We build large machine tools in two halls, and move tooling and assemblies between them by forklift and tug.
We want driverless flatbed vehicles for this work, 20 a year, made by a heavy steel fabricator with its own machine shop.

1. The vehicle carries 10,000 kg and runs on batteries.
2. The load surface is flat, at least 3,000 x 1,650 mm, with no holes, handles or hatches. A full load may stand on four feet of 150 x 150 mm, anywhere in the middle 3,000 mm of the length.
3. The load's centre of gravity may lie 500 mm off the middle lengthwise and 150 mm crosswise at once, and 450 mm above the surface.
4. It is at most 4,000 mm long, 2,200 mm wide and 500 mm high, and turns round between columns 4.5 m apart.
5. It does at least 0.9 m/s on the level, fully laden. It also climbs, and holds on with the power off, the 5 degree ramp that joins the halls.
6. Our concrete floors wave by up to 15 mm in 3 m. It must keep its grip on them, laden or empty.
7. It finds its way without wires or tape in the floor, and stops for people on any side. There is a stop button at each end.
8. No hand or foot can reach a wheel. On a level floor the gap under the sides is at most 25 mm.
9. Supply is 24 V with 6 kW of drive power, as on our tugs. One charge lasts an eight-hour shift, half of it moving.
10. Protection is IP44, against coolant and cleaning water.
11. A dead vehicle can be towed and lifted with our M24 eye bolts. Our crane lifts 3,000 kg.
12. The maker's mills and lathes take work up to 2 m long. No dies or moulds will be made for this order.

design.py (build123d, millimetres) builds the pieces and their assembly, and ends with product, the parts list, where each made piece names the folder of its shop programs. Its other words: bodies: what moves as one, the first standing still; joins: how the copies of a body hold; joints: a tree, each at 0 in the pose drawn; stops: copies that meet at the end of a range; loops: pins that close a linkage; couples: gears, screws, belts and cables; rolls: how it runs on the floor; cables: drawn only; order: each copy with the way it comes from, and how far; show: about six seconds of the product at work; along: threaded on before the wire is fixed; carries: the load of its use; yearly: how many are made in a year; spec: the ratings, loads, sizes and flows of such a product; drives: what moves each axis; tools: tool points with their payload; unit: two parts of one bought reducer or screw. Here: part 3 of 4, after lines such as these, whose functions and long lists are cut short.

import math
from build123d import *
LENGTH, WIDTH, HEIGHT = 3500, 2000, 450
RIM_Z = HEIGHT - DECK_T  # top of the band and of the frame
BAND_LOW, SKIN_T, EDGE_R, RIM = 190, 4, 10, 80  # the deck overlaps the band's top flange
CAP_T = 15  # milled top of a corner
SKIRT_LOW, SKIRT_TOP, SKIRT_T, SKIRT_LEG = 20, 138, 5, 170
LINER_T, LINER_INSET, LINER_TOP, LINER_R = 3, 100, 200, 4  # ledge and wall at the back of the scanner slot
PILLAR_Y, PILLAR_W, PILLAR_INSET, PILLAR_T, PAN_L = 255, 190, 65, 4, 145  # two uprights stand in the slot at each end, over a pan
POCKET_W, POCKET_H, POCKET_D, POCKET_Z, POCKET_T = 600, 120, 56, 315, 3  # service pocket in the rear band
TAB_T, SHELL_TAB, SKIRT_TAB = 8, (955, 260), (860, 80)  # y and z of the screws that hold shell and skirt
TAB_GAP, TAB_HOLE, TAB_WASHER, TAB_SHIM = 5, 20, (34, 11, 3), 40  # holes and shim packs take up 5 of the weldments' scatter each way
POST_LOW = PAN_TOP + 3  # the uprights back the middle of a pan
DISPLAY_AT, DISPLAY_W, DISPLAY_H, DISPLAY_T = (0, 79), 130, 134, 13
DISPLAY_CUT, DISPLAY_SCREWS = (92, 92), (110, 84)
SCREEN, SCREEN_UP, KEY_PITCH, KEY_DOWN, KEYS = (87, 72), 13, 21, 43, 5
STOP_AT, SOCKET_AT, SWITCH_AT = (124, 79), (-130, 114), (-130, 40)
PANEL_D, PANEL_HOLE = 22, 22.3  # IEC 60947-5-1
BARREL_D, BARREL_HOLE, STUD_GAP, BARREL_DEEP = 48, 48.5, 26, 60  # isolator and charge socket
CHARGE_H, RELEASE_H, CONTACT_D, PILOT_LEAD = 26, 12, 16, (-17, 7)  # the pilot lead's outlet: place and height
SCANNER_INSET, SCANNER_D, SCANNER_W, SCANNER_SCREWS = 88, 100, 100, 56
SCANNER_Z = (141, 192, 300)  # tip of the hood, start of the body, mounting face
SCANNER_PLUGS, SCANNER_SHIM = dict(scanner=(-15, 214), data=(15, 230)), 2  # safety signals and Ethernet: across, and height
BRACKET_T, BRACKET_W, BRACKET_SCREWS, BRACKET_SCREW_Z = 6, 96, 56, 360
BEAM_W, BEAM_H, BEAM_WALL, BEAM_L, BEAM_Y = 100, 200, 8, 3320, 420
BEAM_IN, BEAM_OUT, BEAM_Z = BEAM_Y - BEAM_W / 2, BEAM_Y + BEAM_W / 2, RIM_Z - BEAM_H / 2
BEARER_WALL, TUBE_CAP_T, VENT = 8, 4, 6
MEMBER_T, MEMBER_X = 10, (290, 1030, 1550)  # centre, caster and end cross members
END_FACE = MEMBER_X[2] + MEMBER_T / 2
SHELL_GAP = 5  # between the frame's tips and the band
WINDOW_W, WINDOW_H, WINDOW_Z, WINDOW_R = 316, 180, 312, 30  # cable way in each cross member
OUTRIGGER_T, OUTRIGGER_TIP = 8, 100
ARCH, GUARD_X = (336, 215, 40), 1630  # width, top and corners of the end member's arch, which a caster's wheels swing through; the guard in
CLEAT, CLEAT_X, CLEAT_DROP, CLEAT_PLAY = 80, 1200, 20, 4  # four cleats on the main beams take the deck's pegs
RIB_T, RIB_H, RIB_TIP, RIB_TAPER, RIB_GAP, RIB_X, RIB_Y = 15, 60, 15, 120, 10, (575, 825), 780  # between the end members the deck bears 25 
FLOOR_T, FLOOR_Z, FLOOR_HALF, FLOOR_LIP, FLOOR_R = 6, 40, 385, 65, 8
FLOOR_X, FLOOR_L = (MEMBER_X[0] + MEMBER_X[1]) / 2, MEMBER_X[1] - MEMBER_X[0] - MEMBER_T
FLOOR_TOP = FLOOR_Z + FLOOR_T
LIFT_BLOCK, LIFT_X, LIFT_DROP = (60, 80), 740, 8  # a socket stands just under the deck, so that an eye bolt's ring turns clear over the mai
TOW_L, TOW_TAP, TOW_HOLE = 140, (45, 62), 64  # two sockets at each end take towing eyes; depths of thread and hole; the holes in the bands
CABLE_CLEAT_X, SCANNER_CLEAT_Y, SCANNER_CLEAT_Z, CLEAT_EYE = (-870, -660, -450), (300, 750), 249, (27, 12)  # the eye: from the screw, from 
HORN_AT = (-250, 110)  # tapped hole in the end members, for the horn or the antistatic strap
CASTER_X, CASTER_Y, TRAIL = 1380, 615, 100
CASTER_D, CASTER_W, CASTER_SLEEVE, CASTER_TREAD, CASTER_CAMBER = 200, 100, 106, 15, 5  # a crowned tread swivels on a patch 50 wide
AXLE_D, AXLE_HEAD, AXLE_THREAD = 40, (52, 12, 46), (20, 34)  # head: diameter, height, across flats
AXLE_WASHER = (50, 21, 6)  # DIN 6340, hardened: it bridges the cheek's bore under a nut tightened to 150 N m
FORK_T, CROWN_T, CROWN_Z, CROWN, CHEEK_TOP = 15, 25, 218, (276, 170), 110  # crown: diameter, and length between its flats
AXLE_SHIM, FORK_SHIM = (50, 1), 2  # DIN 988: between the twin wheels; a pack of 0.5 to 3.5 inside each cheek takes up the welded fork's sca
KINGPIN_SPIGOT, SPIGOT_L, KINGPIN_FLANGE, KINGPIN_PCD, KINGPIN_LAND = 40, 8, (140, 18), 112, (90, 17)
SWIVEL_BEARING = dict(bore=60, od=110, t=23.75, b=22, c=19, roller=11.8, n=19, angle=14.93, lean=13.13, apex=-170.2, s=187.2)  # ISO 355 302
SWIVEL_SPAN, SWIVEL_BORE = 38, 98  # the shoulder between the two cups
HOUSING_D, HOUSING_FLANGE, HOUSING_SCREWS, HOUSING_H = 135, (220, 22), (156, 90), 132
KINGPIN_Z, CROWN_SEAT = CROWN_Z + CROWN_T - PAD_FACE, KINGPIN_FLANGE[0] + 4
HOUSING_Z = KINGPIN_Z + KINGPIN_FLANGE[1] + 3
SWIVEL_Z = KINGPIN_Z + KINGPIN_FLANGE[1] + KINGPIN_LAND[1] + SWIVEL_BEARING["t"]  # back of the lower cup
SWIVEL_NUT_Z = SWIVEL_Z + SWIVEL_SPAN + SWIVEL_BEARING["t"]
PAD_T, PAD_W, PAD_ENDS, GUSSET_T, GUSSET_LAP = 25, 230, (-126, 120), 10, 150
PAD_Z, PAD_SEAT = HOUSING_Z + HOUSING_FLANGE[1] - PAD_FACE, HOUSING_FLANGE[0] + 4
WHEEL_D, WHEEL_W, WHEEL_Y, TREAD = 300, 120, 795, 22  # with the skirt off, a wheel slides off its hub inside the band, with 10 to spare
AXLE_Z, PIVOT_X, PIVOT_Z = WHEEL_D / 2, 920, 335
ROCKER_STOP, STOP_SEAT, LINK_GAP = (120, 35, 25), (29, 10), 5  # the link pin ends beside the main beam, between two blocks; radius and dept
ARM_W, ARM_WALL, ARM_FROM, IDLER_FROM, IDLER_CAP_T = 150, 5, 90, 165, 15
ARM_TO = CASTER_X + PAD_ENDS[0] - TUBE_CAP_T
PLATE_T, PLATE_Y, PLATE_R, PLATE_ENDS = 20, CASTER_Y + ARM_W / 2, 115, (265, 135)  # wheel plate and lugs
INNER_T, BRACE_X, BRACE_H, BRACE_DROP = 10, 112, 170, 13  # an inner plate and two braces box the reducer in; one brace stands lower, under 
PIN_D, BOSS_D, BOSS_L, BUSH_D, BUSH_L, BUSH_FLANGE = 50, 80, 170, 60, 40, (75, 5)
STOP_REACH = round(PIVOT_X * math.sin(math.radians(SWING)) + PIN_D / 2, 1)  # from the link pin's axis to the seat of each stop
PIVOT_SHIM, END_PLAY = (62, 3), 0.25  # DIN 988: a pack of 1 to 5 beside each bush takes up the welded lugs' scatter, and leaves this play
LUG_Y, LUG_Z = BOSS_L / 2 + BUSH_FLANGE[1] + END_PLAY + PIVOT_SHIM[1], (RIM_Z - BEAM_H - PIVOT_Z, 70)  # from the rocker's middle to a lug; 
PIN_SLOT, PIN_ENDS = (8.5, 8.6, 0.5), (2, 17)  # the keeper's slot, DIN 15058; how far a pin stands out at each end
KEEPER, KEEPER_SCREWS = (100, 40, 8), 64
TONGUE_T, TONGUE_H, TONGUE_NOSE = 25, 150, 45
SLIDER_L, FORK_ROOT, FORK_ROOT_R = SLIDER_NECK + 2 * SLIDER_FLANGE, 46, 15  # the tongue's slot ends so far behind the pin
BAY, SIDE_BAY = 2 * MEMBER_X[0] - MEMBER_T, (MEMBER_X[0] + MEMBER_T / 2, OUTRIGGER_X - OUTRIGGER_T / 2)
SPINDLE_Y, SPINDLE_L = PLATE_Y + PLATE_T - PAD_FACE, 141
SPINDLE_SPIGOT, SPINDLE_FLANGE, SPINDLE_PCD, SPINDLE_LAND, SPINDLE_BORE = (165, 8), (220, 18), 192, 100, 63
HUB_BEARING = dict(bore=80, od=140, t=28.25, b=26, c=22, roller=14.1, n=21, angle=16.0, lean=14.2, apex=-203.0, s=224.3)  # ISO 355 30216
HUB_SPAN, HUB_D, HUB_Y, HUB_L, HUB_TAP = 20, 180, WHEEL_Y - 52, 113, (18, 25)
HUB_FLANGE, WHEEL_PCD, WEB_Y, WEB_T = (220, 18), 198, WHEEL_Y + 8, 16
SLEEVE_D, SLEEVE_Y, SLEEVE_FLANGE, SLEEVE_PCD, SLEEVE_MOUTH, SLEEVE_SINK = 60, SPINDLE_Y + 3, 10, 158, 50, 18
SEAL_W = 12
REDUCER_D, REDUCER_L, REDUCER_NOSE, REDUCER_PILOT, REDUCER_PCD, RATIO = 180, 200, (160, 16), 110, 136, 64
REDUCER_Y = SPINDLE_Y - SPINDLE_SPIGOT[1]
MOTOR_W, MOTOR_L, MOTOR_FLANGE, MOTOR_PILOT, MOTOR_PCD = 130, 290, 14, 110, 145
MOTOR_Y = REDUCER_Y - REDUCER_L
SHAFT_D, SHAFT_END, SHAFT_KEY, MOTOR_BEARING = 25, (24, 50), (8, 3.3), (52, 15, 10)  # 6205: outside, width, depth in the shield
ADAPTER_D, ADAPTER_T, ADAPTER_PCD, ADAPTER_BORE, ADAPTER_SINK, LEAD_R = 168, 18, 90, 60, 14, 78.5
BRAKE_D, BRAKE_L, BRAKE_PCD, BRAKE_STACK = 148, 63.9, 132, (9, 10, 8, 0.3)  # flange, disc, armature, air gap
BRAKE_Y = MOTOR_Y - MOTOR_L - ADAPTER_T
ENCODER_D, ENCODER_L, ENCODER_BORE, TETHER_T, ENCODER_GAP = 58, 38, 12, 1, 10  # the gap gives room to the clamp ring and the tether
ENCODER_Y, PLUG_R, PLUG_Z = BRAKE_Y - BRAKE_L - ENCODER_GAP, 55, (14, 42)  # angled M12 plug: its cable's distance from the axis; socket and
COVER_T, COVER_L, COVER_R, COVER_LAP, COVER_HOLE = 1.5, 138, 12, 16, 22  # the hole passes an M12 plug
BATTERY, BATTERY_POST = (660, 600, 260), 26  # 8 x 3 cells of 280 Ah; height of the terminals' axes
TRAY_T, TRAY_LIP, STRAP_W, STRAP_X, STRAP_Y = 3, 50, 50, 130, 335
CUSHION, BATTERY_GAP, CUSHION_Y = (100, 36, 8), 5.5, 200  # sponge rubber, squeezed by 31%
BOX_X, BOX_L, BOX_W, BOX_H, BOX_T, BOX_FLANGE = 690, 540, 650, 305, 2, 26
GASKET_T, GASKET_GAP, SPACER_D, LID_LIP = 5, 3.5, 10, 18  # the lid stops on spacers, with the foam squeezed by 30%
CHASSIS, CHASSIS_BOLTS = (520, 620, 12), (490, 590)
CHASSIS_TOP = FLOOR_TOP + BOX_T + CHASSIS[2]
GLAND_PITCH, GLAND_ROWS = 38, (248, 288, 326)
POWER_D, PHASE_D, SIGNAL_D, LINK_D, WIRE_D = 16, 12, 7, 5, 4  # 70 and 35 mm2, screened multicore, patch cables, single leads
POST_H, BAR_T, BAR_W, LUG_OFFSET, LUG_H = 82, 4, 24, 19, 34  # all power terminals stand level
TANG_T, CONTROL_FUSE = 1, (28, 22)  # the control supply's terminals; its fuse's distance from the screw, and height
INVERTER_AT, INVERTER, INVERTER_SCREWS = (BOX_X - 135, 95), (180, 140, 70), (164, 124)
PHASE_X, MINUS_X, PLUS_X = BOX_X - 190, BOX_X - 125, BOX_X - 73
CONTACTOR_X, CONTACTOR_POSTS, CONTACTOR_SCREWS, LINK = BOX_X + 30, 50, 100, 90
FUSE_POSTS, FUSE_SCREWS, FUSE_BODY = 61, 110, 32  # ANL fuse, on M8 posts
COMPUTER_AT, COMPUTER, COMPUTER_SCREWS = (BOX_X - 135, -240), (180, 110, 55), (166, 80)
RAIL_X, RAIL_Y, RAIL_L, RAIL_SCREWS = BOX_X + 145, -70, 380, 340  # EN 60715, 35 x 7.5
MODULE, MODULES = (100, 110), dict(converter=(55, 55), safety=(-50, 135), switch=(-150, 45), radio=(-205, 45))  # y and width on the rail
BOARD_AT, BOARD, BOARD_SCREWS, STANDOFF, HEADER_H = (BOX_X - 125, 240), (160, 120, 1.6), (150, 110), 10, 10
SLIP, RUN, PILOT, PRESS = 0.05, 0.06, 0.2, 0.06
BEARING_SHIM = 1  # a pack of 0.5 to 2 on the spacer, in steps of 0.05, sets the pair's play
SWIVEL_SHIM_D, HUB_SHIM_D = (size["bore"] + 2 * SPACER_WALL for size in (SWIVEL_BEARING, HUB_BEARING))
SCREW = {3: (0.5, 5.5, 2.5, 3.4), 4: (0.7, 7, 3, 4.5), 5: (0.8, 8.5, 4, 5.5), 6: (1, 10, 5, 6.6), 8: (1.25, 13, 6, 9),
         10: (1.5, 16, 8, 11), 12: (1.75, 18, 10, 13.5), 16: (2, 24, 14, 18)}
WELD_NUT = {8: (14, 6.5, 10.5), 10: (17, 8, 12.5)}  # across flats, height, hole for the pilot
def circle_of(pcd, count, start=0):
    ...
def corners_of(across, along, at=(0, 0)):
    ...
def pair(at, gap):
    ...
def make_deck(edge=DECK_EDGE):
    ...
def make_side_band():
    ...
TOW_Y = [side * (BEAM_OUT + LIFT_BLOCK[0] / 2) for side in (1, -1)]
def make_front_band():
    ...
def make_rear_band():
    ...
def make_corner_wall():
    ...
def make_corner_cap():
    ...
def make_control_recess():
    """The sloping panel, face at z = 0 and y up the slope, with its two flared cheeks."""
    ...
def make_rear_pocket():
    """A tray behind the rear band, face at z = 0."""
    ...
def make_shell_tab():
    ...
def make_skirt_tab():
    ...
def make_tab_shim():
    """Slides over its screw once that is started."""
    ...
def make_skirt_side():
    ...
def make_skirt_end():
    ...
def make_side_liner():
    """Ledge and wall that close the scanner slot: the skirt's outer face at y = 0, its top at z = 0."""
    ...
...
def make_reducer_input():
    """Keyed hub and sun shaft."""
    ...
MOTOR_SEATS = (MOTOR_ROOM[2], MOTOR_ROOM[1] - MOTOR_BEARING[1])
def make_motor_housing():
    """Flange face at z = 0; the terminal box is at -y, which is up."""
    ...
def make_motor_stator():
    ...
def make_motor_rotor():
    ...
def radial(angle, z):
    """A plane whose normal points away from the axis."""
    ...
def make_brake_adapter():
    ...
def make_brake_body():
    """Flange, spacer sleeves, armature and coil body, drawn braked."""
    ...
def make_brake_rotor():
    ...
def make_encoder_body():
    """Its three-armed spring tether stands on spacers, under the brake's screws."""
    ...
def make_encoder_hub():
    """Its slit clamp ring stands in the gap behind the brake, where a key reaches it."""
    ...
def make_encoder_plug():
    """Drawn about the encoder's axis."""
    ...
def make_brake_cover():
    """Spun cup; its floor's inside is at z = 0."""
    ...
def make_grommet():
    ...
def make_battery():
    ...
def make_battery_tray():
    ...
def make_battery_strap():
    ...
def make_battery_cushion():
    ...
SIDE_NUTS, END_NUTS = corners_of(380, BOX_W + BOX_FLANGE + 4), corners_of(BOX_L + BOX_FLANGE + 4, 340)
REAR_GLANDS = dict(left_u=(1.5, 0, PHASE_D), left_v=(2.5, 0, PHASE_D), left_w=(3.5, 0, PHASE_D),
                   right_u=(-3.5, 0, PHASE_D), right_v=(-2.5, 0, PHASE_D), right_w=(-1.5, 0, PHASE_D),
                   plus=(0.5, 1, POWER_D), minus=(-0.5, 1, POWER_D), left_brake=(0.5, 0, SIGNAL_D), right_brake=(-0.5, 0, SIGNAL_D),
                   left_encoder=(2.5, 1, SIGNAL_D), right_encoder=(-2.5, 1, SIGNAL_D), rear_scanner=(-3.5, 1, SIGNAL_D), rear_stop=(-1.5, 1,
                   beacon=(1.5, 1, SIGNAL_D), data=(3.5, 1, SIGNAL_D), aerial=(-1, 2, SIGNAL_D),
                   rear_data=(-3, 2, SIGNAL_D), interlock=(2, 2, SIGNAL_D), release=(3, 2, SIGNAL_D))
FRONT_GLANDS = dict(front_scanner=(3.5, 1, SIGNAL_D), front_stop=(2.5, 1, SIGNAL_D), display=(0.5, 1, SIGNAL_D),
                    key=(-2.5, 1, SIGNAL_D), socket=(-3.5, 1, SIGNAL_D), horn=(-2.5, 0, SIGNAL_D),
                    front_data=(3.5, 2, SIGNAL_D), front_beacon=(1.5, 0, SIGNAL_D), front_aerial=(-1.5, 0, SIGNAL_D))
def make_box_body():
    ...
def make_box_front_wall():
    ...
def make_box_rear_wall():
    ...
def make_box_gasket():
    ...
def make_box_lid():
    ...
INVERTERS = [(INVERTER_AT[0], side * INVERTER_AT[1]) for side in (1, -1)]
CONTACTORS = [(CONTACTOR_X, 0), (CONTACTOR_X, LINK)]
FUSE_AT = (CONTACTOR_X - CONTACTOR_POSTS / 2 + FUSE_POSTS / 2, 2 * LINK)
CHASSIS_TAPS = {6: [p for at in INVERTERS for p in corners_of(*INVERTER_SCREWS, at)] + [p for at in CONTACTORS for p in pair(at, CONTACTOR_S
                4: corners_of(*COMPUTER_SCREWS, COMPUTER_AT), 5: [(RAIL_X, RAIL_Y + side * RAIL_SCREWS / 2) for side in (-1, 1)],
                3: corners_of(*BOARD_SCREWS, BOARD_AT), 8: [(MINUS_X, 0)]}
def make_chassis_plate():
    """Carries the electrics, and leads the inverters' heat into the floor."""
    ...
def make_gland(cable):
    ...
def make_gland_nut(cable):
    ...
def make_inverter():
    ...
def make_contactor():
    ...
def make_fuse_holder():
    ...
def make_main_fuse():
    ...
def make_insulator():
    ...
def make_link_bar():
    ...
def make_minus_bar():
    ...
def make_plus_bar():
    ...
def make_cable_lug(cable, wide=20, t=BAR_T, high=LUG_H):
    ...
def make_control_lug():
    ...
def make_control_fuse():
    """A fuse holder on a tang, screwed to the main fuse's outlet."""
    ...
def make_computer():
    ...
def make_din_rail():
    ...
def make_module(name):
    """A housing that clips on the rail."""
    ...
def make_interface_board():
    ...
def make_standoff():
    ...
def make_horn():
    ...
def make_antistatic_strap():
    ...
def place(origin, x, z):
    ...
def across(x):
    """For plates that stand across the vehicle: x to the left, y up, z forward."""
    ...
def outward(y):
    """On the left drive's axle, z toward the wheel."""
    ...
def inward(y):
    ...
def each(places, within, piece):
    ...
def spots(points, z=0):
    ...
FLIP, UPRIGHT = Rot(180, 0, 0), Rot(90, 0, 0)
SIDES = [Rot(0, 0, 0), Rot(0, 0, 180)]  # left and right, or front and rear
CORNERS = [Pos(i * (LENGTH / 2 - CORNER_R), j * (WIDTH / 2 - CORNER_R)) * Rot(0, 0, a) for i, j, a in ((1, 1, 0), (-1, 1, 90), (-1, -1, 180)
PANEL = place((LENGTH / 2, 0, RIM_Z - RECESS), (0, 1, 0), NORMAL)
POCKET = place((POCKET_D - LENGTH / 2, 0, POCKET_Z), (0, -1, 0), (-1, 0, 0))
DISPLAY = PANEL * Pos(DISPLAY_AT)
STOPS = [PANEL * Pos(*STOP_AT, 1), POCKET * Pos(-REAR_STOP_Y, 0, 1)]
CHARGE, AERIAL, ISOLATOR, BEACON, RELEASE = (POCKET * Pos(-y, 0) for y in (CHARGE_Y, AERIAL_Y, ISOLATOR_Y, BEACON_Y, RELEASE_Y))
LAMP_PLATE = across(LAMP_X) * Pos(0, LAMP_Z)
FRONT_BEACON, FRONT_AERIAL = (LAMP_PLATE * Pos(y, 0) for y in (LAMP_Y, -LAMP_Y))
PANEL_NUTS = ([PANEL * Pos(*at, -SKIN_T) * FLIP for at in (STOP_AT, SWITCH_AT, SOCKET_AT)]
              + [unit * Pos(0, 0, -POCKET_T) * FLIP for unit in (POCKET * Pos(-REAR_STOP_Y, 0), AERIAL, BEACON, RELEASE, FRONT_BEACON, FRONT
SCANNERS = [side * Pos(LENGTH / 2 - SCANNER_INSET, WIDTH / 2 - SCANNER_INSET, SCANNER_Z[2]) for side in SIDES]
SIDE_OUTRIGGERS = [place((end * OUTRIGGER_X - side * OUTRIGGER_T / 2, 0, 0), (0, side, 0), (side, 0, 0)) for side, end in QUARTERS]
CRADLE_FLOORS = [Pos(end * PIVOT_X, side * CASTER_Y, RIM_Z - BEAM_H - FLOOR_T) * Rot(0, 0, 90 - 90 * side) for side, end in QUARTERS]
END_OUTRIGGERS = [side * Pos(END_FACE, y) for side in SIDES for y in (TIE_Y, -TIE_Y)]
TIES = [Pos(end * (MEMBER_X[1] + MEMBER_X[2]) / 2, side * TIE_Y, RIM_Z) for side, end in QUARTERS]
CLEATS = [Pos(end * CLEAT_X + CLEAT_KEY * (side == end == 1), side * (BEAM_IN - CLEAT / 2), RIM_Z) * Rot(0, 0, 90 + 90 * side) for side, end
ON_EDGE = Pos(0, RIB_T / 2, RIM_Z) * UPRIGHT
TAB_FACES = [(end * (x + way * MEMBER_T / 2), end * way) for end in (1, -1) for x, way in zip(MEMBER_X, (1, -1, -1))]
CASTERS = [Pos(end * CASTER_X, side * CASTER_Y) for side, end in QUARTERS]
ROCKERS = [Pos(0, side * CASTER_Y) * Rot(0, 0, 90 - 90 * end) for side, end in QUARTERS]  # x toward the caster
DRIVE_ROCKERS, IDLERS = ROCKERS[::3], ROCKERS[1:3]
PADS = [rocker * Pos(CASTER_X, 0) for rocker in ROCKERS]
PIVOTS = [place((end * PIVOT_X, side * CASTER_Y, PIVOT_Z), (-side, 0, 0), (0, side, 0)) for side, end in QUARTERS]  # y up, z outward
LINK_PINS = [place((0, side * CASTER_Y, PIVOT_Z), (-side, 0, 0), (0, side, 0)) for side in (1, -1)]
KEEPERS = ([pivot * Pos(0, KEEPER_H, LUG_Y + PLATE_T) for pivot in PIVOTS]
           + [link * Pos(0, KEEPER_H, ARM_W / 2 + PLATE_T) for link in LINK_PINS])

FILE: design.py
SLIDER = Pos(0, SLIDER_L / 2, PIVOT_Z) * UPRIGHT
BRACES = [across(BRACE_X) * Pos(0, PIVOT_Z - ARM_W / 2), across(-BRACE_X - OUTRIGGER_T) * Pos(0, PIVOT_Z - ARM_W / 2 - BRACE_DROP)]
CASTER_AXLE = Pos(-TRAIL, 0, CASTER_D / 2) * Rot(-90, 0, 0)
TWINS = [CASTER_AXLE * Pos(0, 0, side * (CASTER_SLEEVE + AXLE_SHIM[1]) / 2) for side in (1, -1)]
SWIVEL_BEARINGS = [Pos(0, 0, SWIVEL_Z) * FLIP, Pos(0, 0, SWIVEL_Z + SWIVEL_SPAN)]
SWIVEL_SEAL = Pos(0, 0, HOUSING_Z + SEAL_W) * FLIP  # its lip faces outward, and lets spent grease out
HUB_BEARINGS = [inward(WHEEL_Y - HUB_SPAN / 2), outward(WHEEL_Y + HUB_SPAN / 2)]
MOTOR_BEARINGS = [outward(MOTOR_Y + z) for z in MOTOR_SEATS]
ADAPTER = inward(MOTOR_Y - MOTOR_L)
COVER = ADAPTER * Pos(0, 0, ADAPTER_T - COVER_LAP + COVER_L - COVER_T) * FLIP
TRAY = Pos(-FLOOR_X, 0, FLOOR_TOP + TRAY_T)
STRAPS = [TRAY * Pos(side * STRAP_X, 0) for side in (-1, 1)]
TRAY_CUSHIONS = [TRAY * side * place((BATTERY[0] / 2 + BATTERY_GAP, y, TRAY_LIP / 2 + TRAY_T), (0, 1, 0), (-1, 0, 0)) for side in SIDES for y in (CUSHION_Y, -CUSHION_Y)]
STRAP_CUSHIONS = [strap * side * spot for strap in STRAPS for side in SIDES for spot in (
    place((0, CUSHION_Y, BATTERY[2] + BATTERY_GAP), (0, 1, 0), (0, 0, -1)), place((0, BATTERY[1] / 2 + BATTERY_GAP, CUSHION[0] / 2 + 15), (0, 0, 1), (0, -1, 0)))]
BOX = Pos(BOX_X, 0, FLOOR_TOP)
BAR_Z = CHASSIS_TOP + POST_H
CONTACTOR_IN, CONTACTOR_OUT = CONTACTOR_X + CONTACTOR_POSTS / 2, CONTACTOR_X - CONTACTOR_POSTS / 2
FUSE_OUT, FUSE_IN = pair(FUSE_AT, FUSE_POSTS)
PHASE_LUGS = [Pos(PHASE_X, y + k * GLAND_PITCH, BAR_Z) * Rot(0, 0, 180) for _, y in INVERTERS for k in (-1, 0, 1)]
POWER_LUGS = [Pos(*FUSE_IN, BAR_Z), Pos(MINUS_X, 0, BAR_Z + BAR_T) * Rot(0, 0, -90)]
CONTROL_MINUS, CONTROL_PLUS = (Pos(*at, BAR_Z + BAR_T) * Rot(0, 0, 90) for at in ((MINUS_X, INVERTER_AT[1]), FUSE_OUT))
BAR_POSTS = [(MINUS_X, -INVERTER_AT[1])] + [(PLUS_X, y) for _, y in INVERTERS] + [p for at in CONTACTORS for p in pair(at, CONTACTOR_POSTS)]
TERMINAL_SCREWS = ([spot * Pos(0, 0, BAR_T) for spot in spots(BAR_POSTS, BAR_Z) + PHASE_LUGS + POWER_LUGS]
                   + [spot * Pos(0, 0, TANG_T) for spot in (CONTROL_MINUS, CONTROL_PLUS)])
CABLE_CLEATS = ([place((x, side * BEAM_IN, BEAM_Z), (side, 0, 0), (0, -side, 0)) for side in (1, -1) for x in CABLE_CLEAT_X]
                + [end * across(END_FACE) * Pos(y, SCANNER_CLEAT_Z) * Rot(0, 0, 180) for end in SIDES for y in SCANNER_CLEAT_Y])
HORN, STRAP = (side * place((END_FACE - MEMBER_T, *HORN_AT), (0, -1, 0), (-1, 0, 0)) for side in SIDES)


def in_tube(x):
    """On a rocker's middle line, z toward its caster."""
    return across(x) * Pos(0, PIVOT_Z)


def tabs(skin_t, screw):
    return [side * place((x + way * TAB_GAP, WIDTH / 2 - skin_t, screw[1]), (0, -1, 0), (way, 0, 0)) for side in SIDES for x, way in TAB_FACES]


def tab_holes(screw):
    return [side * place((x, *screw), (0, -1, 0), (way, 0, 0)) for side in SIDES for x, way in TAB_FACES]


def gland_at(name):
    """The middle of a gland on the box's outer face, and the way out."""
    end, (column, row, _) = (1, FRONT_GLANDS[name]) if name in FRONT_GLANDS else (-1, REAR_GLANDS[name])
    return Vector(BOX_X + end * (BOX_L / 2 + BOX_T), column * GLAND_PITCH, GLAND_ROWS[row]), Vector(end, 0, 0)


def glands(cable):
    return [place(gland_at(name)[0], (0, 0, 1), gland_at(name)[1]) for name, (_, _, d) in (REAR_GLANDS | FRONT_GLANDS).items() if d == cable]


def gland_nuts(cable):
    return [gland * Pos(0, 0, -BOX_T) * FLIP for gland in glands(cable)]


if __name__ == "__main__":
    assembly = Compound(children=[
        # Frame
        *each(SIDES, [across(MEMBER_X[0] - MEMBER_T / 2)], make_centre_member()),  # Centre member
        *each(SIDES, [across(MEMBER_X[1] - MEMBER_T / 2)], make_caster_member()),  # Caster member
        *each(SIDES, [across(MEMBER_X[2] - MEMBER_T / 2)], make_end_member()),  # End member
        *each([across(-BEAM_L / 2)], [Pos(BEAM_Y, BEAM_Z), Pos(-BEAM_Y, BEAM_Z) * Rot(0, 0, 180)], make_main_beam()),  # Main beam
        *each(SIDES, [across(BEAM_L / 2) * Pos(y, BEAM_Z) for y in (BEAM_Y, -BEAM_Y)], make_beam_cap()),  # Beam cap
        Pos(0, BEAM_IN, RIM_Z - BEAM_W / 2) * UPRIGHT * make_deck_bearer(),  # Deck bearer-1
        *each(SIDE_OUTRIGGERS, [Pos()], make_side_outrigger()),  # Side outrigger
        *each(CRADLE_FLOORS, [Pos()], make_cradle_floor()),  # Cradle floor
        *each(LINK_PINS, [Rot(0, 0, a) * Pos(0, STOP_REACH, BEAM_OUT - CASTER_Y) for a in (0, 180)], make_rocker_stop()),  # Rocker stop
        *each(END_OUTRIGGERS, [Pos(0, MEMBER_T / 2) * UPRIGHT], make_end_outrigger()),  # End outrigger
        *each(TIES, [Pos(0, OUTRIGGER_T / 2) * UPRIGHT], make_bay_tie()),  # Bay tie
        *each(SIDES, [Pos(LENGTH / 2 - PILLAR_INSET, side * PILLAR_Y, POST_LOW) for side in (1, -1)], make_slot_post()),  # Slot post
        *each(SIDES, [across(GUARD_X) * Pos(side * sum(GUARD_Y) / 2, POST_LOW) for side in (1, -1)], make_caster_guard()),  # Caster guard
        LAMP_PLATE * Pos(0, 0, -POCKET_T) * make_lamp_plate(),  # Lamp plate-1
        *each(CLEATS, [Pos(0, 0, -CLEAT_DROP - OUTRIGGER_T)], make_deck_cleat()),  # Deck cleat
        *each(SIDES, [Pos(end * LIFT_X, BEAM_OUT + LIFT_BLOCK[0] / 2, RIM_Z - LIFT_DROP - LIFT_BLOCK[1]) for end in (1, -1)], make_lifting_socket()),  # Lifting socket

        *each(SIDES, [across(LENGTH / 2 - SKIN_T - SHELL_GAP - TOW_L) * Pos(y, BEAM_Z) for y in TOW_Y], make_tow_socket()),  # Tow socket
        Pos(-FLOOR_X, 0, FLOOR_Z) * make_battery_floor(),  # Battery floor-1
        Pos(FLOOR_X, 0, FLOOR_Z) * make_box_floor(),  # Box floor-1
        *each(PIVOTS, [Pos(0, 0, -LUG_Y - PLATE_T), Pos(0, 0, LUG_Y)], make_pivot_lug()),  # Pivot lug
        *each(SIDES, [across(x - MEMBER_T / 2) * Pos(0, WINDOW_Z) for x in MEMBER_X], make_edge_guard()),  # Edge guard
        *each(CABLE_CLEATS, [Pos()], make_cable_cleat()),  # Cable cleat
        *each(CABLE_CLEATS, [Pos(0, 0, 3)], make_screw(6, 12)),  # Cleat screw
        # Deck
        Pos(0, 0, RIM_Z) * make_deck(),  # Deck-1
        *each(SIDES, [Pos(x, 0) * Rot(0, 0, 90) * ON_EDGE for x in RIB_X], make_long_deck_rib()),  # Long deck rib
        *each(SIDES, [Pos(0, RIB_Y) * ON_EDGE], make_short_deck_rib()),  # Short deck rib
        *each(SIDES, [Pos(end * sum(SIDE_BAY) / 2, RIB_Y) * ON_EDGE for end in (1, -1)], make_side_deck_rib()),  # Side deck rib
        *each(CLEATS, [FLIP], make_deck_peg()),  # Deck peg
        # Yellow shell
        *each(SIDES, [Pos(0, -WIDTH / 2, BAND_LOW)], make_side_band()),  # Side band
        Pos(LENGTH / 2, 0, BAND_LOW) * Rot(0, 0, 90) * make_front_band(),  # Front band-1
        Pos(-LENGTH / 2, 0, BAND_LOW) * Rot(0, 0, -90) * make_rear_band(),  # Rear band-1
        *each(CORNERS, [Pos(0, 0, BAND_LOW)], make_corner_wall()),  # Corner wall
        *each(CORNERS, [Pos(0, 0, RIM_Z - CAP_T)], make_corner_cap()),  # Corner cap
        PANEL * make_control_recess(),  # Control recess-1
        POCKET * make_rear_pocket(),  # Rear pocket-1
        *each(tabs(SKIN_T, SHELL_TAB), [Pos()], make_shell_tab()),  # Shell tab
        *each(tab_holes(SHELL_TAB), [Pos()], make_tab_shim()),  # Shell shim
        *each(tab_holes(SHELL_TAB), [Pos(0, 0, TAB_GAP + TAB_T)], make_ring(*TAB_WASHER)),  # Shell washer
        *each(tab_holes(SHELL_TAB), [Pos(0, 0, TAB_GAP + TAB_T + TAB_WASHER[2])], make_screw(10, 30)),  # Shell screw
        # Black skirt
        *each(SIDES, [Pos(0, WIDTH / 2, SKIRT_LOW) * UPRIGHT], make_skirt_side()),  # Skirt side
        *each(SIDES, [Pos(LENGTH / 2, 0, SKIRT_LOW)], make_skirt_end()),  # Skirt end
        *each(SIDES, [Pos(0, -WIDTH / 2, SKIRT_TOP)], make_side_liner()),  # Side liner
        *each(SIDES, [Pos(LENGTH / 2 - SKIRT_T, 0, SKIRT_LOW)], make_end_pan()),  # End pan
        *each(CORNERS[1::2], [Pos(0, 0, SKIRT_TOP - LINER_T)], make_corner_ledge()),  # Corner ledge
        *each(CORNERS[::2], [Pos(0, 0, SKIRT_TOP - LINER_T)], make_scanner_ledge()),  # Scanner ledge
        *each(tabs(SKIRT_T, SKIRT_TAB), [Pos()], make_skirt_tab()),  # Skirt tab
        *each(tab_holes(SKIRT_TAB), [Pos()], make_tab_shim()),  # Skirt shim
        *each(tab_holes(SKIRT_TAB), [Pos(0, 0, TAB_GAP + TAB_T)], make_ring(*TAB_WASHER)),  # Skirt washer
        *each(tab_holes(SKIRT_TAB), [Pos(0, 0, TAB_GAP + TAB_T + TAB_WASHER[2])], make_screw(10, 30)),  # Skirt screw
        # Controls
        DISPLAY * make_display_case(),  # Display case-1
        DISPLAY * Pos(0, 0, DISPLAY_T - 3) * make_display_bezel(),  # Display bezel-1
        DISPLAY * Pos(0, SCREEN_UP, DISPLAY_T - 3) * make_display_screen(),  # Display screen-1
        *each([DISPLAY], spots(DISPLAY_KEYS, DISPLAY_T - 3), make_display_key()),  # Display key
        *each([DISPLAY], [spot * FLIP for spot in spots(corners_of(*DISPLAY_SCREWS), -SKIN_T)], make_screw(4, 10)),  # Display screw
        *each(STOPS, [Pos(0, 0, -1)], make_legend_plate()),  # Legend plate
        *each(STOPS, [Pos()], make_stop_body()),  # Stop body
        *each(STOPS, [Pos()], make_stop_head()),  # Stop head
        *each(STOPS, [Pos()], make_stop_contacts()),  # Stop contacts
        PANEL * Pos(SWITCH_AT) * make_key_switch(),  # Key switch-1
        PANEL * Pos(SWITCH_AT) * make_key_lock(),  # Key lock-1
        PANEL * Pos(SOCKET_AT) * make_service_socket(),  # Service socket-1
        PANEL * Pos(*SOCKET_AT, 6) * make_socket_cap(),  # Socket cap-1
        *each([AERIAL, FRONT_AERIAL], [Pos()], make_aerial()),  # Aerial
        *each([BEACON, FRONT_BEACON], [Pos()], make_beacon()),  # Beacon
        RELEASE * make_release_socket(),  # Release socket-1
        RELEASE * Pos(0, 0, RELEASE_H) * make_release_cap(),  # Release cap-1
        *each(PANEL_NUTS, [Pos()], make_ring_nut(PANEL_D)),  # Panel nut
        CHARGE * make_charge_socket(),  # Charge socket-1
        CHARGE * Pos(0, 0, CHARGE_H) * make_charge_cap(),  # Charge cap-1
        ISOLATOR * make_isolator(),  # Isolator-1
        ISOLATOR * make_isolator_knob(),  # Isolator knob-1
        *each([CHARGE, ISOLATOR], [Pos(0, 0, -POCKET_T) * FLIP], make_ring_nut(BARREL_D)),  # Barrel nut
        *each([CHARGE, ISOLATOR], [Pos(0, side * STUD_GAP / 2, 15 - BARREL_DEEP) * FLIP for side in (-1, 1)], make_terminal_boot()),  # Terminal boot
        HORN * make_horn(),  # Horn-1
        STRAP * make_antistatic_strap(),  # Antistatic strap-1
        STRAP * Pos(0, 0, 3) * make_screw(8, 12),  # Strap screw-1
        # Scanners
        *each(SCANNERS, [Pos(0, 0, SCANNER_SHIM)], make_scanner_bracket()),  # Scanner bracket
        *each(SCANNERS, spots(circle_of(SCANNER_SCREWS, 4, 45)), make_ring(15, 5.3, SCANNER_SHIM)),  # Scanner shim
        *each(SIDES, [across(END_FACE + BRACKET_T) * spot for spot in spots(BRACKET_HOLES)], make_screw(8, 16)),  # Bracket screw
        *each(SCANNERS, [Rot(0, 0, 45)], make_scanner_body()),  # Scanner body
        *each(SCANNERS, [Pos(0, 0, SCANNER_Z[0] - SCANNER_Z[2])], make_scanner_hood()),  # Scanner hood
        *each(SCANNERS, spots(circle_of(SCANNER_SCREWS, 4, 45), SCANNER_SHIM + BRACKET_T), make_screw(5, 16)),  # Scanner screw
        # Casters
        *each(PADS, [Pos(0, 0, HOUSING_Z)], make_swivel_housing()),  # Swivel housing
        *each(PADS, spots(HOUSING_HOLES, PAD_Z + PAD_T), make_screw(16, 45)),  # Caster screw
        *each(PADS, [Pos(HOUSING_D / 2, 0, HOUSING_Z + NIPPLE_Z) * Rot(0, 90, 0)], make_grease_nipple()),  # Swivel nipple
        *each(CASTERS, SWIVEL_BEARINGS, make_taper_cup(SWIVEL_BEARING)),  # Swivel bearing outer ring
        *each(CASTERS, SWIVEL_BEARINGS, make_taper_cone(SWIVEL_BEARING)),  # Swivel bearing inner ring
        *each(CASTERS, [Pos(0, 0, SWIVEL_Z - SWIVEL_BEARING["t"] + SWIVEL_BEARING["b"])], make_swivel_spacer()),  # Swivel spacer
        *each(CASTERS, [Pos(0, 0, SWIVEL_NUT_Z - SWIVEL_BEARING["b"] - BEARING_SHIM)], make_ring(SWIVEL_SHIM_D, SWIVEL_BEARING["bore"], BEARING_SHIM)),  # Swivel shim
        *each(CASTERS, [SWIVEL_SEAL], make_lip_seal(KINGPIN_LAND[0], SWIVEL_BEARING["od"])),  # Swivel seal
        *each(CASTERS, [Pos(0, 0, SWIVEL_NUT_Z)], make_slotted_nut(SWIVEL_BEARING["bore"], 80, 11)),  # Swivel nut
        *each(CASTERS, [Pos(0, 0, HOUSING_Z + HOUSING_H - SEAL_W)], make_end_cap(SWIVEL_BEARING["od"], SEAL_W)),  # Swivel cap
        *each(CASTERS, [Pos(0, 0, KINGPIN_Z)], make_kingpin()),  # Kingpin
        *each(CASTERS, [spot * FLIP for spot in spots(KINGPIN_HOLES, CROWN_Z)], make_screw(12, 40)),  # Kingpin screw
        *each(CASTERS, [Pos(0, 0, CROWN_Z)], make_fork_crown()),  # Fork crown
        *each(CASTERS, [Pos(-TRAIL, y, CASTER_D / 2) * UPRIGHT for y in (FORK_W / 2, FORK_T - FORK_W / 2)], make_fork_cheek()),  # Fork cheek
        *each(CASTERS, [CASTER_AXLE * Pos(0, 0, -FORK_W / 2)], make_caster_axle()),  # Caster axle
        *each(CASTERS, [CASTER_AXLE * Pos(0, 0, FORK_W / 2)], make_ring(*AXLE_WASHER)),  # Axle washer
        *each(CASTERS, [CASTER_AXLE * Pos(0, 0, FORK_W / 2 + AXLE_WASHER[2])], make_lock_nut(AXLE_THREAD[0])),  # Axle nut
        *each(CASTERS, [CASTER_AXLE * Pos(0, 0, -AXLE_SHIM[1] / 2)], make_ring(AXLE_SHIM[0], AXLE_D, AXLE_SHIM[1])),  # Axle shim
        *each(CASTERS, [CASTER_AXLE * way * Pos(0, 0, FORK_T - FORK_W / 2) for way in (Pos(), FLIP)], make_ring(AXLE_SHIM[0], AXLE_D, FORK_SHIM)),  # Fork shim
        *each(CASTERS, TWINS, make_caster_wheel_bearings()),  # Caster wheel bearings
        *each(CASTERS, TWINS, make_caster_wheel_centre()),  # Caster wheel centre
        *each(CASTERS, TWINS, make_caster_tyre()),  # Caster tyre
        # Rockers
        *each(DRIVE_ROCKERS, [in_tube(ARM_FROM)], make_arm_tube()),  # Arm tube
        *each(IDLERS, [in_tube(IDLER_FROM)], make_idler_tube()),  # Idler tube
        *each([rocker * in_tube(ARM_TO) for rocker in ROCKERS] + [rocker * in_tube(ARM_FROM - TUBE_CAP_T) for rocker in DRIVE_ROCKERS], [Pos()], make_arm_cap()),  # Arm cap
        *each(PIVOTS, [Pos(0, 0, -BOSS_L / 2)], make_pivot_boss()),  # Pivot boss
        *each(PIVOTS, [way * Pos(0, 0, ARM_W / 2) for way in (FLIP, Pos())], make_pivot_doubler()),  # Pivot doubler
        *each(PIVOTS, [Pos(0, 0, -BOSS_L / 2), Pos(0, 0, BOSS_L / 2) * FLIP], make_pivot_bush()),  # Pivot bush
        *each(PIVOTS, [way * Pos(0, 0, -LUG_Y) for way in (Pos(), FLIP)], make_ring(PIVOT_SHIM[0], PIN_D, PIVOT_SHIM[1])),  # Pivot shim
        *each(PADS, [Pos(0, 0, PAD_Z)], make_caster_pad()),  # Caster pad
        *each(PADS, [Pos(0, y) * UPRIGHT for y in (ARM_W / 2 + GUSSET_T, -ARM_W / 2)], make_caster_gusset()),  # Caster gusset
        *each(SIDES, [outward(PLATE_Y) * Rot(0, 0, 180)], make_wheel_plate()),  # Wheel plate
        *each(SIDES, [outward(PLATE_Y - ARM_W - INNER_T) * Rot(0, 0, 180)], make_inner_plate()),  # Inner plate
        *each(DRIVE_ROCKERS, BRACES, make_plate_brace()),  # Plate brace
        *each(IDLERS, [in_tube(IDLER_FROM - IDLER_CAP_T)], make_idler_cap()),  # Idler cap
        *each(DRIVE_ROCKERS, [SLIDER * Pos(0, 0, (SLIDER_L - TONGUE_T) / 2)], make_link_tongue()),  # Link tongue
        *each(DRIVE_ROCKERS, [SLIDER * Rot(0, 0, 90)], make_link_block()),  # Link block
        *each(PIVOTS, [Pos(0, 0, -LUG_Y - PLATE_T - PIN_ENDS[0])], make_pivot_pin()),  # Pivot pin
        *each(LINK_PINS, [Pos(0, 0, BEAM_OUT + LINK_GAP - CASTER_Y)], make_link_pin()),  # Link pin
        *each(KEEPERS, [Pos()], make_pin_keeper()),  # Pin keeper
        *each(KEEPERS, spots(pair((0, 0), KEEPER_SCREWS), KEEPER[2]), make_screw(8, 20)),  # Keeper screw
        # Drives
        *each(SIDES, [outward(SPINDLE_Y)], make_spindle()),  # Spindle
        *each(SIDES, [outward(SPINDLE_Y) * spot for spot in spots(SPINDLE_HOLES, SPINDLE_FLANGE[1])], make_screw(12, 35)),  # Spindle screw
        *each(SIDES, [outward(SPINDLE_Y) * spot for spot in spots(REDUCER_HOLES, SPINDLE_FLANGE[1])], make_screw(12, 45)),  # Reducer screw
        *each(SIDES, [outward(REDUCER_Y)], make_reducer_case()),  # Reducer case
        *each(SIDES, [outward(REDUCER_Y)], make_reducer_output()),  # Reducer output
        *each(SIDES, [outward(REDUCER_Y)], make_reducer_input()),  # Reducer input
        *each(SIDES, [outward(MOTOR_Y + 1.15)], make_o_ring(116, 3)),  # Motor O-ring
        *each(SIDES, [outward(MOTOR_Y)], make_motor_housing()),  # Motor housing
        *each(SIDES, [outward(MOTOR_Y)], make_motor_stator()),  # Motor stator
        *each(SIDES, [outward(MOTOR_Y)], make_motor_rotor()),  # Motor rotor
        *each(SIDES, MOTOR_BEARINGS, make_ring(MOTOR_BEARING[0], 35, MOTOR_BEARING[1])),  # Motor bearing outer ring
        *each(SIDES, MOTOR_BEARINGS, make_ring(35 - RUN, SHAFT_D, MOTOR_BEARING[1])),  # Motor bearing inner ring
        *each(SIDES, [inward(MOTOR_Y - MOTOR_FLANGE) * spot for spot in spots(MOTOR_HOLES)], make_screw(8, 30)),  # Motor screw
        *each(SIDES, [ADAPTER], make_brake_adapter()),  # Brake adapter
        *each(SIDES, [ADAPTER * spot for spot in spots(ADAPTER_HOLES, ADAPTER_T - ADAPTER_SINK / 2 + 1.12 * 6)], make_countersunk_screw(6, 30)),  # Adapter screw
        *each(SIDES, [inward(BRAKE_Y)], make_brake_body()),  # Brake body
        *each(SIDES, [inward(BRAKE_Y) * Rot(0, 0, 180)], make_brake_rotor()),  # Brake rotor
        *each(SIDES, [inward(BRAKE_Y - BRAKE_L) * spot for spot in spots(BRAKE_HOLES)], make_ring(12, 6.4, ENCODER_GAP)),  # Encoder spacer
        *each(SIDES, [inward(ENCODER_Y)], make_encoder_body()),  # Encoder body
        *each(SIDES, [inward(ENCODER_Y)], make_encoder_hub()),  # Encoder hub
        *each(SIDES, [inward(ENCODER_Y)], make_encoder_plug()),  # Encoder plug
        *each(SIDES, [inward(ENCODER_Y) * spot for spot in spots(BRAKE_HOLES, TETHER_T)], make_screw(6, 90)),  # Brake screw
        *each(SIDES, [COVER], make_brake_cover()),  # Brake cover
        *each(SIDES, [COVER * Pos(PLUG_R, 0)], make_grommet()),  # Grommet
        *each(SIDES, [ADAPTER * radial(a, COVER_SCREW_Z).location * Pos(0, 0, COVER_BORE / 2 + COVER_T) for a in COVER_ANGLES], make_screw(4, 10)),  # Cover screw
        *each(SIDES, [outward(HUB_Y)], make_hub()),  # Hub
        *each(SIDES, HUB_BEARINGS, make_taper_cup(HUB_BEARING)),  # Hub bearing outer ring
        *each(SIDES, HUB_BEARINGS, make_taper_cone(HUB_BEARING)),  # Hub bearing inner ring
        *each(SIDES, [outward(WHEEL_Y - HUB_SPAN / 2 - HUB_BEARING["t"] + HUB_BEARING["b"])], make_hub_spacer()),  # Hub spacer
        *each(SIDES, [outward(HUB_NUT_Y - HUB_BEARING["b"] - BEARING_SHIM)], make_ring(HUB_SHIM_D, HUB_BEARING["bore"], BEARING_SHIM)),  # Hub shim
        *each(SIDES, [outward(HUB_Y)], make_lip_seal(SPINDLE_LAND, HUB_BEARING["od"])),  # Hub seal
        *each(SIDES, [outward(HUB_NUT_Y)], make_slotted_nut(HUB_BEARING["bore"], 105, 15)),  # Hub nut
        *each(SIDES, [outward(SLEEVE_Y)], make_drive_sleeve()),  # Drive sleeve
        *each(SIDES, [outward(HUB_Y + HUB_L) * spot for spot in spots(SLEEVE_HOLES, SLEEVE_FLANGE - SLEEVE_SINK / 2 + 1.12 * 8)], make_countersunk_screw(8, 25)),  # Sleeve screw
        *each(SIDES, [outward(HUB_Y + HUB_L + SLEEVE_FLANGE - 8)], make_end_cap(SLEEVE_MOUTH, 8)),  # Sleeve cap
        *each(SIDES, [outward(WHEEL_Y)], make_wheel_centre()),  # Drive wheel centre
        *each(SIDES, [outward(WHEEL_Y)], make_drive_tyre()),  # Drive tyre
        *each(SIDES, [outward(WEB_Y) * spot for spot in spots(WHEEL_HOLES, WEB_T)], make_screw(10, 30)),  # Wheel screw
        # Battery
        Pos(-FLOOR_X, 0, FLOOR_TOP) * make_battery_tray(),  # Battery tray-1
        TRAY * make_battery(),  # Battery-1
        *each(STRAPS, [Pos()], make_battery_strap()),  # Battery strap
        *each(TRAY_CUSHIONS + STRAP_CUSHIONS, [Pos()], make_battery_cushion()),  # Battery cushion
        *each([TRAY], spots(STRAP_BOLTS, TRAY_T), make_screw(10, 20)),  # Battery screw
        *each([Pos(-FLOOR_X, 0)], [spot * FLIP for spot in spots(STRAP_BOLTS, FLOOR_Z)], make_weld_nut(10)),  # Battery nut
        # Electrical box
        BOX * make_box_body(),  # Box body-1
        BOX * Pos(BOX_L / 2, 0) * make_box_front_wall(),  # Box front wall-1
        BOX * SIDES[1] * Pos(BOX_L / 2, 0) * make_box_rear_wall(),  # Box rear wall-1
        *each([BOX], [spot * FLIP for spot in spots(SIDE_NUTS + END_NUTS, BOX_H - BOX_T)], make_clinch_nut()),  # Clinch nut
        BOX * Pos(0, 0, BOX_H - (GASKET_T - GASKET_GAP) / 2) * make_box_gasket(),  # Box gasket-1
        *each([BOX], spots(SIDE_NUTS + END_NUTS, BOX_H), make_ring(SPACER_D, 6.4, GASKET_GAP)),  # Lid spacer
        BOX * Pos(0, 0, BOX_H + GASKET_GAP) * make_box_lid(),  # Box lid-1
        *each([BOX], spots(SIDE_NUTS + END_NUTS, BOX_H + GASKET_GAP + BOX_T), make_screw(6, 12)),  # Lid screw
        *each(glands(POWER_D), [Pos()], make_gland(POWER_D)),  # Power gland
        *each(glands(PHASE_D), [Pos()], make_gland(PHASE_D)),  # Motor gland
        *each(glands(SIGNAL_D), [Pos()], make_gland(SIGNAL_D)),  # Signal gland
        *each(gland_nuts(POWER_D), [Pos()], make_gland_nut(POWER_D)),  # Power gland nut
        *each(gland_nuts(PHASE_D), [Pos()], make_gland_nut(PHASE_D)),  # Motor gland nut
        *each(gland_nuts(SIGNAL_D), [Pos()], make_gland_nut(SIGNAL_D)),  # Signal gland nut
        BOX * Pos(0, 0, BOX_T) * make_chassis_plate(),  # Chassis plate-1
        *each([Pos(BOX_X, 0)], spots(corners_of(*CHASSIS_BOLTS), CHASSIS_TOP), make_screw(8, 30)),  # Chassis screw
        *each([Pos(BOX_X, 0)], [spot * FLIP for spot in spots(corners_of(*CHASSIS_BOLTS), FLOOR_Z)], make_weld_nut(8)),  # Chassis nut
        *each(spots(INVERTERS, CHASSIS_TOP), [Pos()], make_inverter()),  # Inverter
        *each(spots(CONTACTORS, CHASSIS_TOP), [Pos()], make_contactor()),  # Contactor
        Pos(*FUSE_AT, CHASSIS_TOP) * make_fuse_holder(),  # Fuse holder-1
        Pos(*FUSE_AT, BAR_Z - 2) * make_main_fuse(),  # Main fuse-1

        *each(spots(CHASSIS_TAPS[6], CHASSIS_TOP + 10), [Pos()], make_screw(6, 20)),  # Mounting screw
        Pos(MINUS_X, 0, CHASSIS_TOP) * make_insulator(),  # Insulator-1
        Pos(MINUS_X, 0, BAR_Z) * make_minus_bar(),  # Minus bar-1
        Pos(PLUS_X, 0, BAR_Z) * make_plus_bar(),  # Plus bar-1
        *each(spots([(CONTACTOR_IN, 0), (CONTACTOR_OUT, LINK)], BAR_Z), [Pos()], make_link_bar()),  # Link bar
        *each(PHASE_LUGS, [Pos()], make_cable_lug(PHASE_D)),  # Motor lug
        *each(POWER_LUGS, [Pos()], make_cable_lug(POWER_D)),  # Power lug
        CONTROL_MINUS * make_control_lug(),  # Control lug-1
        CONTROL_PLUS * make_control_fuse(),  # Control fuse-1
        *each(TERMINAL_SCREWS, [Pos()], make_screw(8, 20)),  # Terminal screw
        Pos(*COMPUTER_AT, CHASSIS_TOP) * make_computer(),  # Navigation computer-1
        *each(spots(CHASSIS_TAPS[4], CHASSIS_TOP + 3), [Pos()], make_screw(4, 12)),  # Computer screw
        Pos(RAIL_X, RAIL_Y, CHASSIS_TOP) * make_din_rail(),  # Mounting rail-1
        *each(spots(CHASSIS_TAPS[5], CHASSIS_TOP + 1), [Pos()], make_screw(5, 10)),  # Rail screw
        Pos(RAIL_X, MODULES["converter"][0], CHASSIS_TOP) * make_module("converter"),  # Converter-1
        Pos(RAIL_X, MODULES["safety"][0], CHASSIS_TOP) * make_module("safety"),  # Safety controller-1
        Pos(RAIL_X, MODULES["switch"][0], CHASSIS_TOP) * make_module("switch"),  # Network switch-1
        Pos(RAIL_X, MODULES["radio"][0], CHASSIS_TOP) * make_module("radio"),  # Radio-1
        *each(spots(CHASSIS_TAPS[3], CHASSIS_TOP), [Pos()], make_standoff()),  # Standoff
        Pos(*BOARD_AT, CHASSIS_TOP + STANDOFF) * make_interface_board(),  # Interface board-1
        *each(spots(CHASSIS_TAPS[3], CHASSIS_TOP + STANDOFF + BOARD[2]), [Pos()], make_screw(3, 6)),  # Board screw
    ])


# Pieces

YELLOW, BLACK, GREY, ZINC = "#ffb600 paint", "#2e2d2b paint", "light grey paint", "zinc steel"
S235, S355, C45, CRMO = "mild steel S235", "structural steel S355", "steel C45", "alloy steel 42CrMo4"
MADE = [
    (S355, BLACK, "Centre member, Caster member, End member, Main beam, Beam cap, Deck bearer, Side outrigger, End outrigger, Bay tie, Slot post, Lamp plate, "
                  "Cradle floor, Rocker stop, Caster guard, Deck cleat, Lifting socket, Tow socket, Battery floor, Box floor, Pivot lug, Fork crown, Fork cheek, "
                  "Arm tube, Idler tube, Arm cap, Idler cap, Pivot boss, Pivot doubler, Caster pad, Caster gusset, Wheel plate, Inner plate, Plate brace, Link tongue"),
    (S355, YELLOW, "Deck, Long deck rib, Short deck rib, Side deck rib, Deck peg"),
    (S235, YELLOW, "Side band, Front band, Rear band, Corner wall, Corner cap, Control recess, Rear pocket, Shell tab"),
    (S235, BLACK, "Skirt side, Skirt end, Side liner, End pan, Corner ledge, Scanner ledge, Skirt tab"),
    (S235, ZINC, "Scanner bracket, Pin keeper, Battery tray, Battery strap"),
    (S235, GREY, "Box body, Box front wall, Box rear wall, Box lid"),
    (C45, ZINC, "Swivel housing, Hub, Spindle"),
    (C45, "steel", "Swivel spacer, Hub spacer"),
    (CRMO, ZINC, "Kingpin, Caster axle, Drive sleeve"),
    (CRMO, "ground steel", "Pivot pin, Link pin"),
    ("phosphor bronze", "bronze", "Link block"),
    ("aluminium 6061-T6", "aluminium", "Brake adapter, Chassis plate"),
    ("aluminium 1050-H14", "aluminium", "Brake cover"),
    ("copper", "tin", "Minus bar, Plus bar, Link bar"),
    ("foam", "black foam", "Box gasket"),
    ("FR4", "green plastic", "Interface board"),
]
STANDARD = {  # screws without a lock nut go in with medium threadlocker, but for the terminal screws, which are drawn up to their torque
    "ISO4762 M16x45": "Caster screw", "ISO4762 M12x45": "Reducer screw", "ISO4762 M12x40": "Kingpin screw", "ISO4762 M12x35": "Spindle screw",
    "ISO4762 M10x30": "Wheel screw, Shell screw, Skirt screw", "ISO4762 M10x20": "Battery screw",
    "ISO4762 M8x30": "Motor screw, Chassis screw", "ISO10642 M8x25": "Sleeve screw", "ISO4762 M8x20": "Terminal screw, Keeper screw",
    "ISO4762 M8x16": "Bracket screw", "ISO4762 M8x12": "Strap screw", "ISO4762 M6x90": "Brake screw",
    "ISO10642 M6x30": "Adapter screw", "ISO4762 M6x20": "Mounting screw", "ISO4762 M6x12": "Lid screw, Cleat screw",
    "ISO4762 M5x16": "Scanner screw", "ISO4762 M5x10": "Rail screw",
    "ISO4762 M4x12": "Computer screw", "ISO4762 M4x10": "Display screw, Cover screw", "ISO4762 M3x6": "Board screw",
    "ISO7040 M20": "Axle nut", "CLINCH M6": "Clinch nut", "ORING 116x3": "Motor O-ring",
}


def threads(d, z0, z1, at=((0, 0),), male=False, pitch=None):
    return [{"male": male, "d": d, "pitch": pitch or SCREW[d][0], "from": [x, y, z0], "to": [x, y, z1]} for x, y in at]


def bought(name, material, finish, grams, tapped=(), **more):
    return {"bought": name, "material": material, "finish": finish, "grams": grams, **({"threads": tapped} if tapped else {}), **more}


MOTOR = "brushless traction motor 24 V 3 kW, 16.5 N m to 1750 rpm, 4300 rpm at most, 35 N m peak, frame 130, with thermistor, IP65"
REDUCER = "planetary reducer 180, two stages, 64:1, 1100 N m, 2200 N m peak, splined output"
BRAKE = "spring-applied parking brake with flange, 23 N m, aluminium rotor for 6000 rpm, coil 24 V 40 W, keyed hub 25"
ENCODER = "safety encoder 58, blind hollow shaft 12 with clamp ring, two channels, 24 V"
DRIVE_WHEEL = "polyurethane drive wheel 300 x 120 on a cast iron centre, bore 180, 3600 kg"
CASTER_WHEEL = "polyurethane wheel 200 x 100, crowned, bore 40, sealed ball bearings 6208, cast iron, 2500 kg"
SCANNER = "safety laser scanner 270 degrees, with Ethernet for its measurements, 24 V 8 W, IP65"
SCREEN_UNIT = "vehicle display 4.3 inch with five keys, CAN, 24 V 3 W, IP67"
STOP = "emergency stop button 22 mm, 42 mm head, twist release, 2 NC in a sealed box with M12 socket, IP65"
KEY = "panel key switch 22 mm with 54 mm bezel, 2 positions, maintained, 1 NO"
SERVICE = "RJ45 panel socket 22 mm with sealing cap, IP65"
MAIN_SWITCH = "battery isolator switch 48 V 400 A, panel mount, IP65"
BARREL = threads(PANEL_D, 0, -16, male=True, pitch=1.5)
BIG_BARREL = threads(BARREL_D, 0, -16, male=True, pitch=1.5)
PLUG_THREAD = {"d": 12, "pitch": 1, "from": [ENCODER_D / 2 + 2, 0, PLUG_Z[0]], "to": [ENCODER_D / 2 + 10, 0, PLUG_Z[0]]}
CHARGER = "charge socket 2 poles and pilot pair, 24 V 160 A, keyed, with sealing cap, panel mount, IP65"
RESCUE = "power inlet 2 poles and 4 signal contacts, 24 V 10 A, keyed, with sealing cap, panel mount 22 mm, IP65"
SHIM_PACK = bought("pack of slotted shims 40 x 40 for M10, 0.5 to 2 thick", ZINC, ZINC, 52)
LARGE_WASHER = bought("extra large washer M10, 34 x 3, ISO 7094", ZINC, ZINC, 19)

PIECES = {name: {"folder": name.lower().replace(" ", "_"), "material": material, "finish": finish} for material, finish, names in MADE for name in names.split(", ")}
PIECES |= {name: {"bought": size} for size, names in STANDARD.items() for name in names.split(", ")}
PIECES |= {
    "Edge guard": bought("edge protection profile for 10 mm plate, cut to length", "rubber EPDM", "black rubber", 130, flexible=True),
    "Cable cleat": bought("screw-on cable holder 34 x 18, nylon", "PA6", "black plastic", 9),
    "Shell shim": SHIM_PACK,
    "Skirt shim": SHIM_PACK,
    "Shell washer": LARGE_WASHER,
    "Skirt washer": LARGE_WASHER,
    "Pivot bush": bought("flanged bronze bush with graphite plugs, 50 x 60 x 40", "phosphor bronze", "bronze", 400),
    "Encoder spacer": bought("spacer sleeve 12 x 6.4 x 10", ZINC, ZINC, 6),
    "Scanner shim": bought("peelable laminated shim 15 x 5.3 x 2", "brass", "brass", 2.6),
    "Axle shim": bought("shim ring 40 x 50 x 1, DIN 988", "steel", "ground steel", 5.5),
    "Fork shim": bought("pack of shim rings 40 x 50, DIN 988, 0.5 to 3.5 thick", "steel", "ground steel", 11),
    "Pivot shim": bought("pack of shim rings 50 x 62, DIN 988, 1 to 5 thick", "steel", "ground steel", 25),
    "Swivel shim": bought("pack of narrow bearing shims 60 x 70, 0.5 to 2 thick", "steel", "ground steel", 8),
    "Hub shim": bought("pack of narrow bearing shims 80 x 90, 0.5 to 2 thick", "steel", "ground steel", 10.5),
    "Lid spacer": bought("spacer ring 10 x 6.4 x 3.5", "brass", "brass", 1.4),
    "Battery nut": bought("weld nut M10, DIN 929", "steel", BLACK, 9.6, threads(10, -1, WELD_NUT[10][1])),
    "Chassis nut": bought("weld nut M8, DIN 929", "steel", BLACK, 5.3, threads(8, -1, WELD_NUT[8][1])),
    "Battery cushion": bought("self-adhesive sponge rubber pad 100 x 36 x 8", "foam", "black foam", 12),
    "Terminal boot": bought("terminal boot for 70 mm2 cable", "rubber EPDM", "black rubber", 10),
    "Axle washer": bought("heavy washer M20, 50 x 6, hardened 350 HV, DIN 6340", ZINC, ZINC, 76),
    "Display case": bought(SCREEN_UNIT, "PC-ABS", "black plastic", 380, threads(4, 0, 8, corners_of(*DISPLAY_SCREWS))),
    "Display bezel": bought(SCREEN_UNIT, "PC-ABS", "#a3a1a3 plastic", 28),
    "Display screen": bought(SCREEN_UNIT, "glass", "#808272 plastic", 30),
    "Display key": bought(SCREEN_UNIT, "PC-ABS", "black plastic", 1),
    "Legend plate": bought("emergency stop legend plate 70 mm", "PVC", "#ffd400 plastic", 5),
    "Stop body": bought(STOP, "PA6", "#d8232a plastic", 14, threads(PANEL_D, -0.5, -13, male=True, pitch=1.5)),
    "Stop head": bought(STOP, "PA6", "#d8232a plastic", 20),
    "Stop contacts": bought(STOP, "PA6", "grey plastic", 28),
    "Key switch": bought(KEY, "PA6", "black plastic", 40, BARREL),
    "Key lock": bought(KEY, "zinc alloy", "chrome", 45),
    "Service socket": bought(SERVICE, "PA6", "black plastic", 38, BARREL),
    "Socket cap": bought(SERVICE, "PA6", "#85838a plastic", 12),
    "Aerial": bought("WLAN puck aerial 2.4 and 5 GHz, panel mount 22 mm", "ABS", "black plastic", 70, BARREL),
    "Beacon": bought("flashing LED beacon 24 V 3 W, amber behind a smoked lens, panel mount 22 mm", "PC", "#3a3a3c plastic", 70, BARREL),
    "Panel nut": bought("ring nut M22x1.5", "PA6", "grey plastic", 3, threads(PANEL_D, 0, 6, pitch=1.5)),
    "Charge socket": bought(CHARGER, "PA6", "grey plastic", 320, BIG_BARREL),
    "Charge cap": bought(CHARGER, "rubber EPDM", "black rubber", 22),
    "Release socket": bought(RESCUE, "PA6", "black plastic", 35, BARREL),
    "Release cap": bought(RESCUE, "rubber EPDM", "black rubber", 8),
    "Isolator": bought(MAIN_SWITCH, "PA6", "black plastic", 340, BIG_BARREL),
    "Isolator knob": bought(MAIN_SWITCH, "PA6", "red plastic", 35),
    "Barrel nut": bought("ring nut M48x1.5", "PA6", "grey plastic", 5, threads(BARREL_D, 0, 6, pitch=1.5)),
    "Horn": bought("disc horn 24 V 36 W, 110 dBA, stud M8, IP54", "steel", "black paint", 300, threads(8, 0, -10, male=True)),
    "Antistatic strap": bought("antistatic strap 30 x 3, conductive rubber", "rubber", "black rubber", 15, flexible=True),
    "Scanner body": bought(SCANNER, "aluminium", "#1c1c1c paint", 1050, threads(5, 0, -10, circle_of(SCANNER_SCREWS, 4))),
    "Scanner hood": bought(SCANNER, "PC", "#3a3a3c plastic", 150),
    "Swivel nipple": bought("cone grease nipple M6 to DIN 71412", ZINC, ZINC, 2.5, threads(6, -5.5, 0, male=True)),
    "Swivel bearing outer ring": bought("taper roller bearing 30212, 60 x 110 x 23.75", "bearing steel 100Cr6", "ground steel", 290),
    "Swivel bearing inner ring": bought("taper roller bearing 30212, 60 x 110 x 23.75", "bearing steel 100Cr6", "ground steel", 590),
    "Hub bearing outer ring": bought("taper roller bearing 30216, 80 x 140 x 28.25", "bearing steel 100Cr6", "ground steel", 528),
    "Hub bearing inner ring": bought("taper roller bearing 30216, 80 x 140 x 28.25", "bearing steel 100Cr6", "ground steel", 1072),
    "Swivel seal": bought("rotary shaft seal 90 x 110 x 12, type A, nbr", "rubber NBR", "black rubber", 83),
    "Hub seal": bought("rotary shaft seal 100 x 140 x 12, type A, nbr", "rubber NBR", "black rubber", 150),
    "Swivel cap": bought("sealing end cap 110 x 12, nbr on steel", "rubber NBR", "black rubber", 95),
    "Sleeve cap": bought("sealing end cap 50 x 8, nbr on steel", "rubber NBR", "black rubber", 20),
    "Swivel nut": bought("slotted lock nut KM12 M60x2, self-locking", "steel", "blackened steel", 160, threads(SWIVEL_BEARING["bore"], 0, 11, pitch=2)),
    "Hub nut": bought("slotted lock nut KM16 M80x2, self-locking", "steel", "blackened steel", 400, threads(HUB_BEARING["bore"], 0, 15, pitch=2)),
    "Caster wheel bearings": bought(CASTER_WHEEL, "bearing steel 100Cr6", "ground steel", 1040),
    "Caster wheel centre": bought(CASTER_WHEEL, "cast iron", "dark grey paint", 9100),
    "Caster tyre": bought(CASTER_WHEEL, "polyurethane", "#8a5a36 plastic", 950),
    "Drive wheel centre": bought(DRIVE_WHEEL, "cast iron", "dark grey paint", 10850),
    "Drive tyre": bought(DRIVE_WHEEL, "polyurethane", "#8a5a36 plastic", 2780),
    "Reducer case": bought(REDUCER, "steel", "dark grey paint", 21500, threads(12, 0, -24, REDUCER_HOLES) + threads(8, -REDUCER_L, 20 - REDUCER_L, MOTOR_HOLES)),
    "Reducer output": bought(REDUCER, "steel", "ground steel", 6500),
    "Reducer input": bought(REDUCER, "steel", "ground steel", 1200),
    "Motor housing": bought(MOTOR, "aluminium", "black paint", 5800, threads(6, -MOTOR_L, 14 - MOTOR_L, ADAPTER_HOLES)),
    "Motor stator": bought(MOTOR, "electrical steel and copper", "copper", 10900),
    "Motor rotor": bought(MOTOR, "steel and magnets", "ground steel", 6300),
    "Motor bearing outer ring": bought(MOTOR, "bearing steel 100Cr6", "ground steel", 85),
    "Motor bearing inner ring": bought(MOTOR, "bearing steel 100Cr6", "ground steel", 45),
    "Brake body": bought(BRAKE, "steel", ZINC, 4930),
    "Brake rotor": bought(BRAKE, "steel hub, aluminium disc with linings", "dark grey paint", 415),
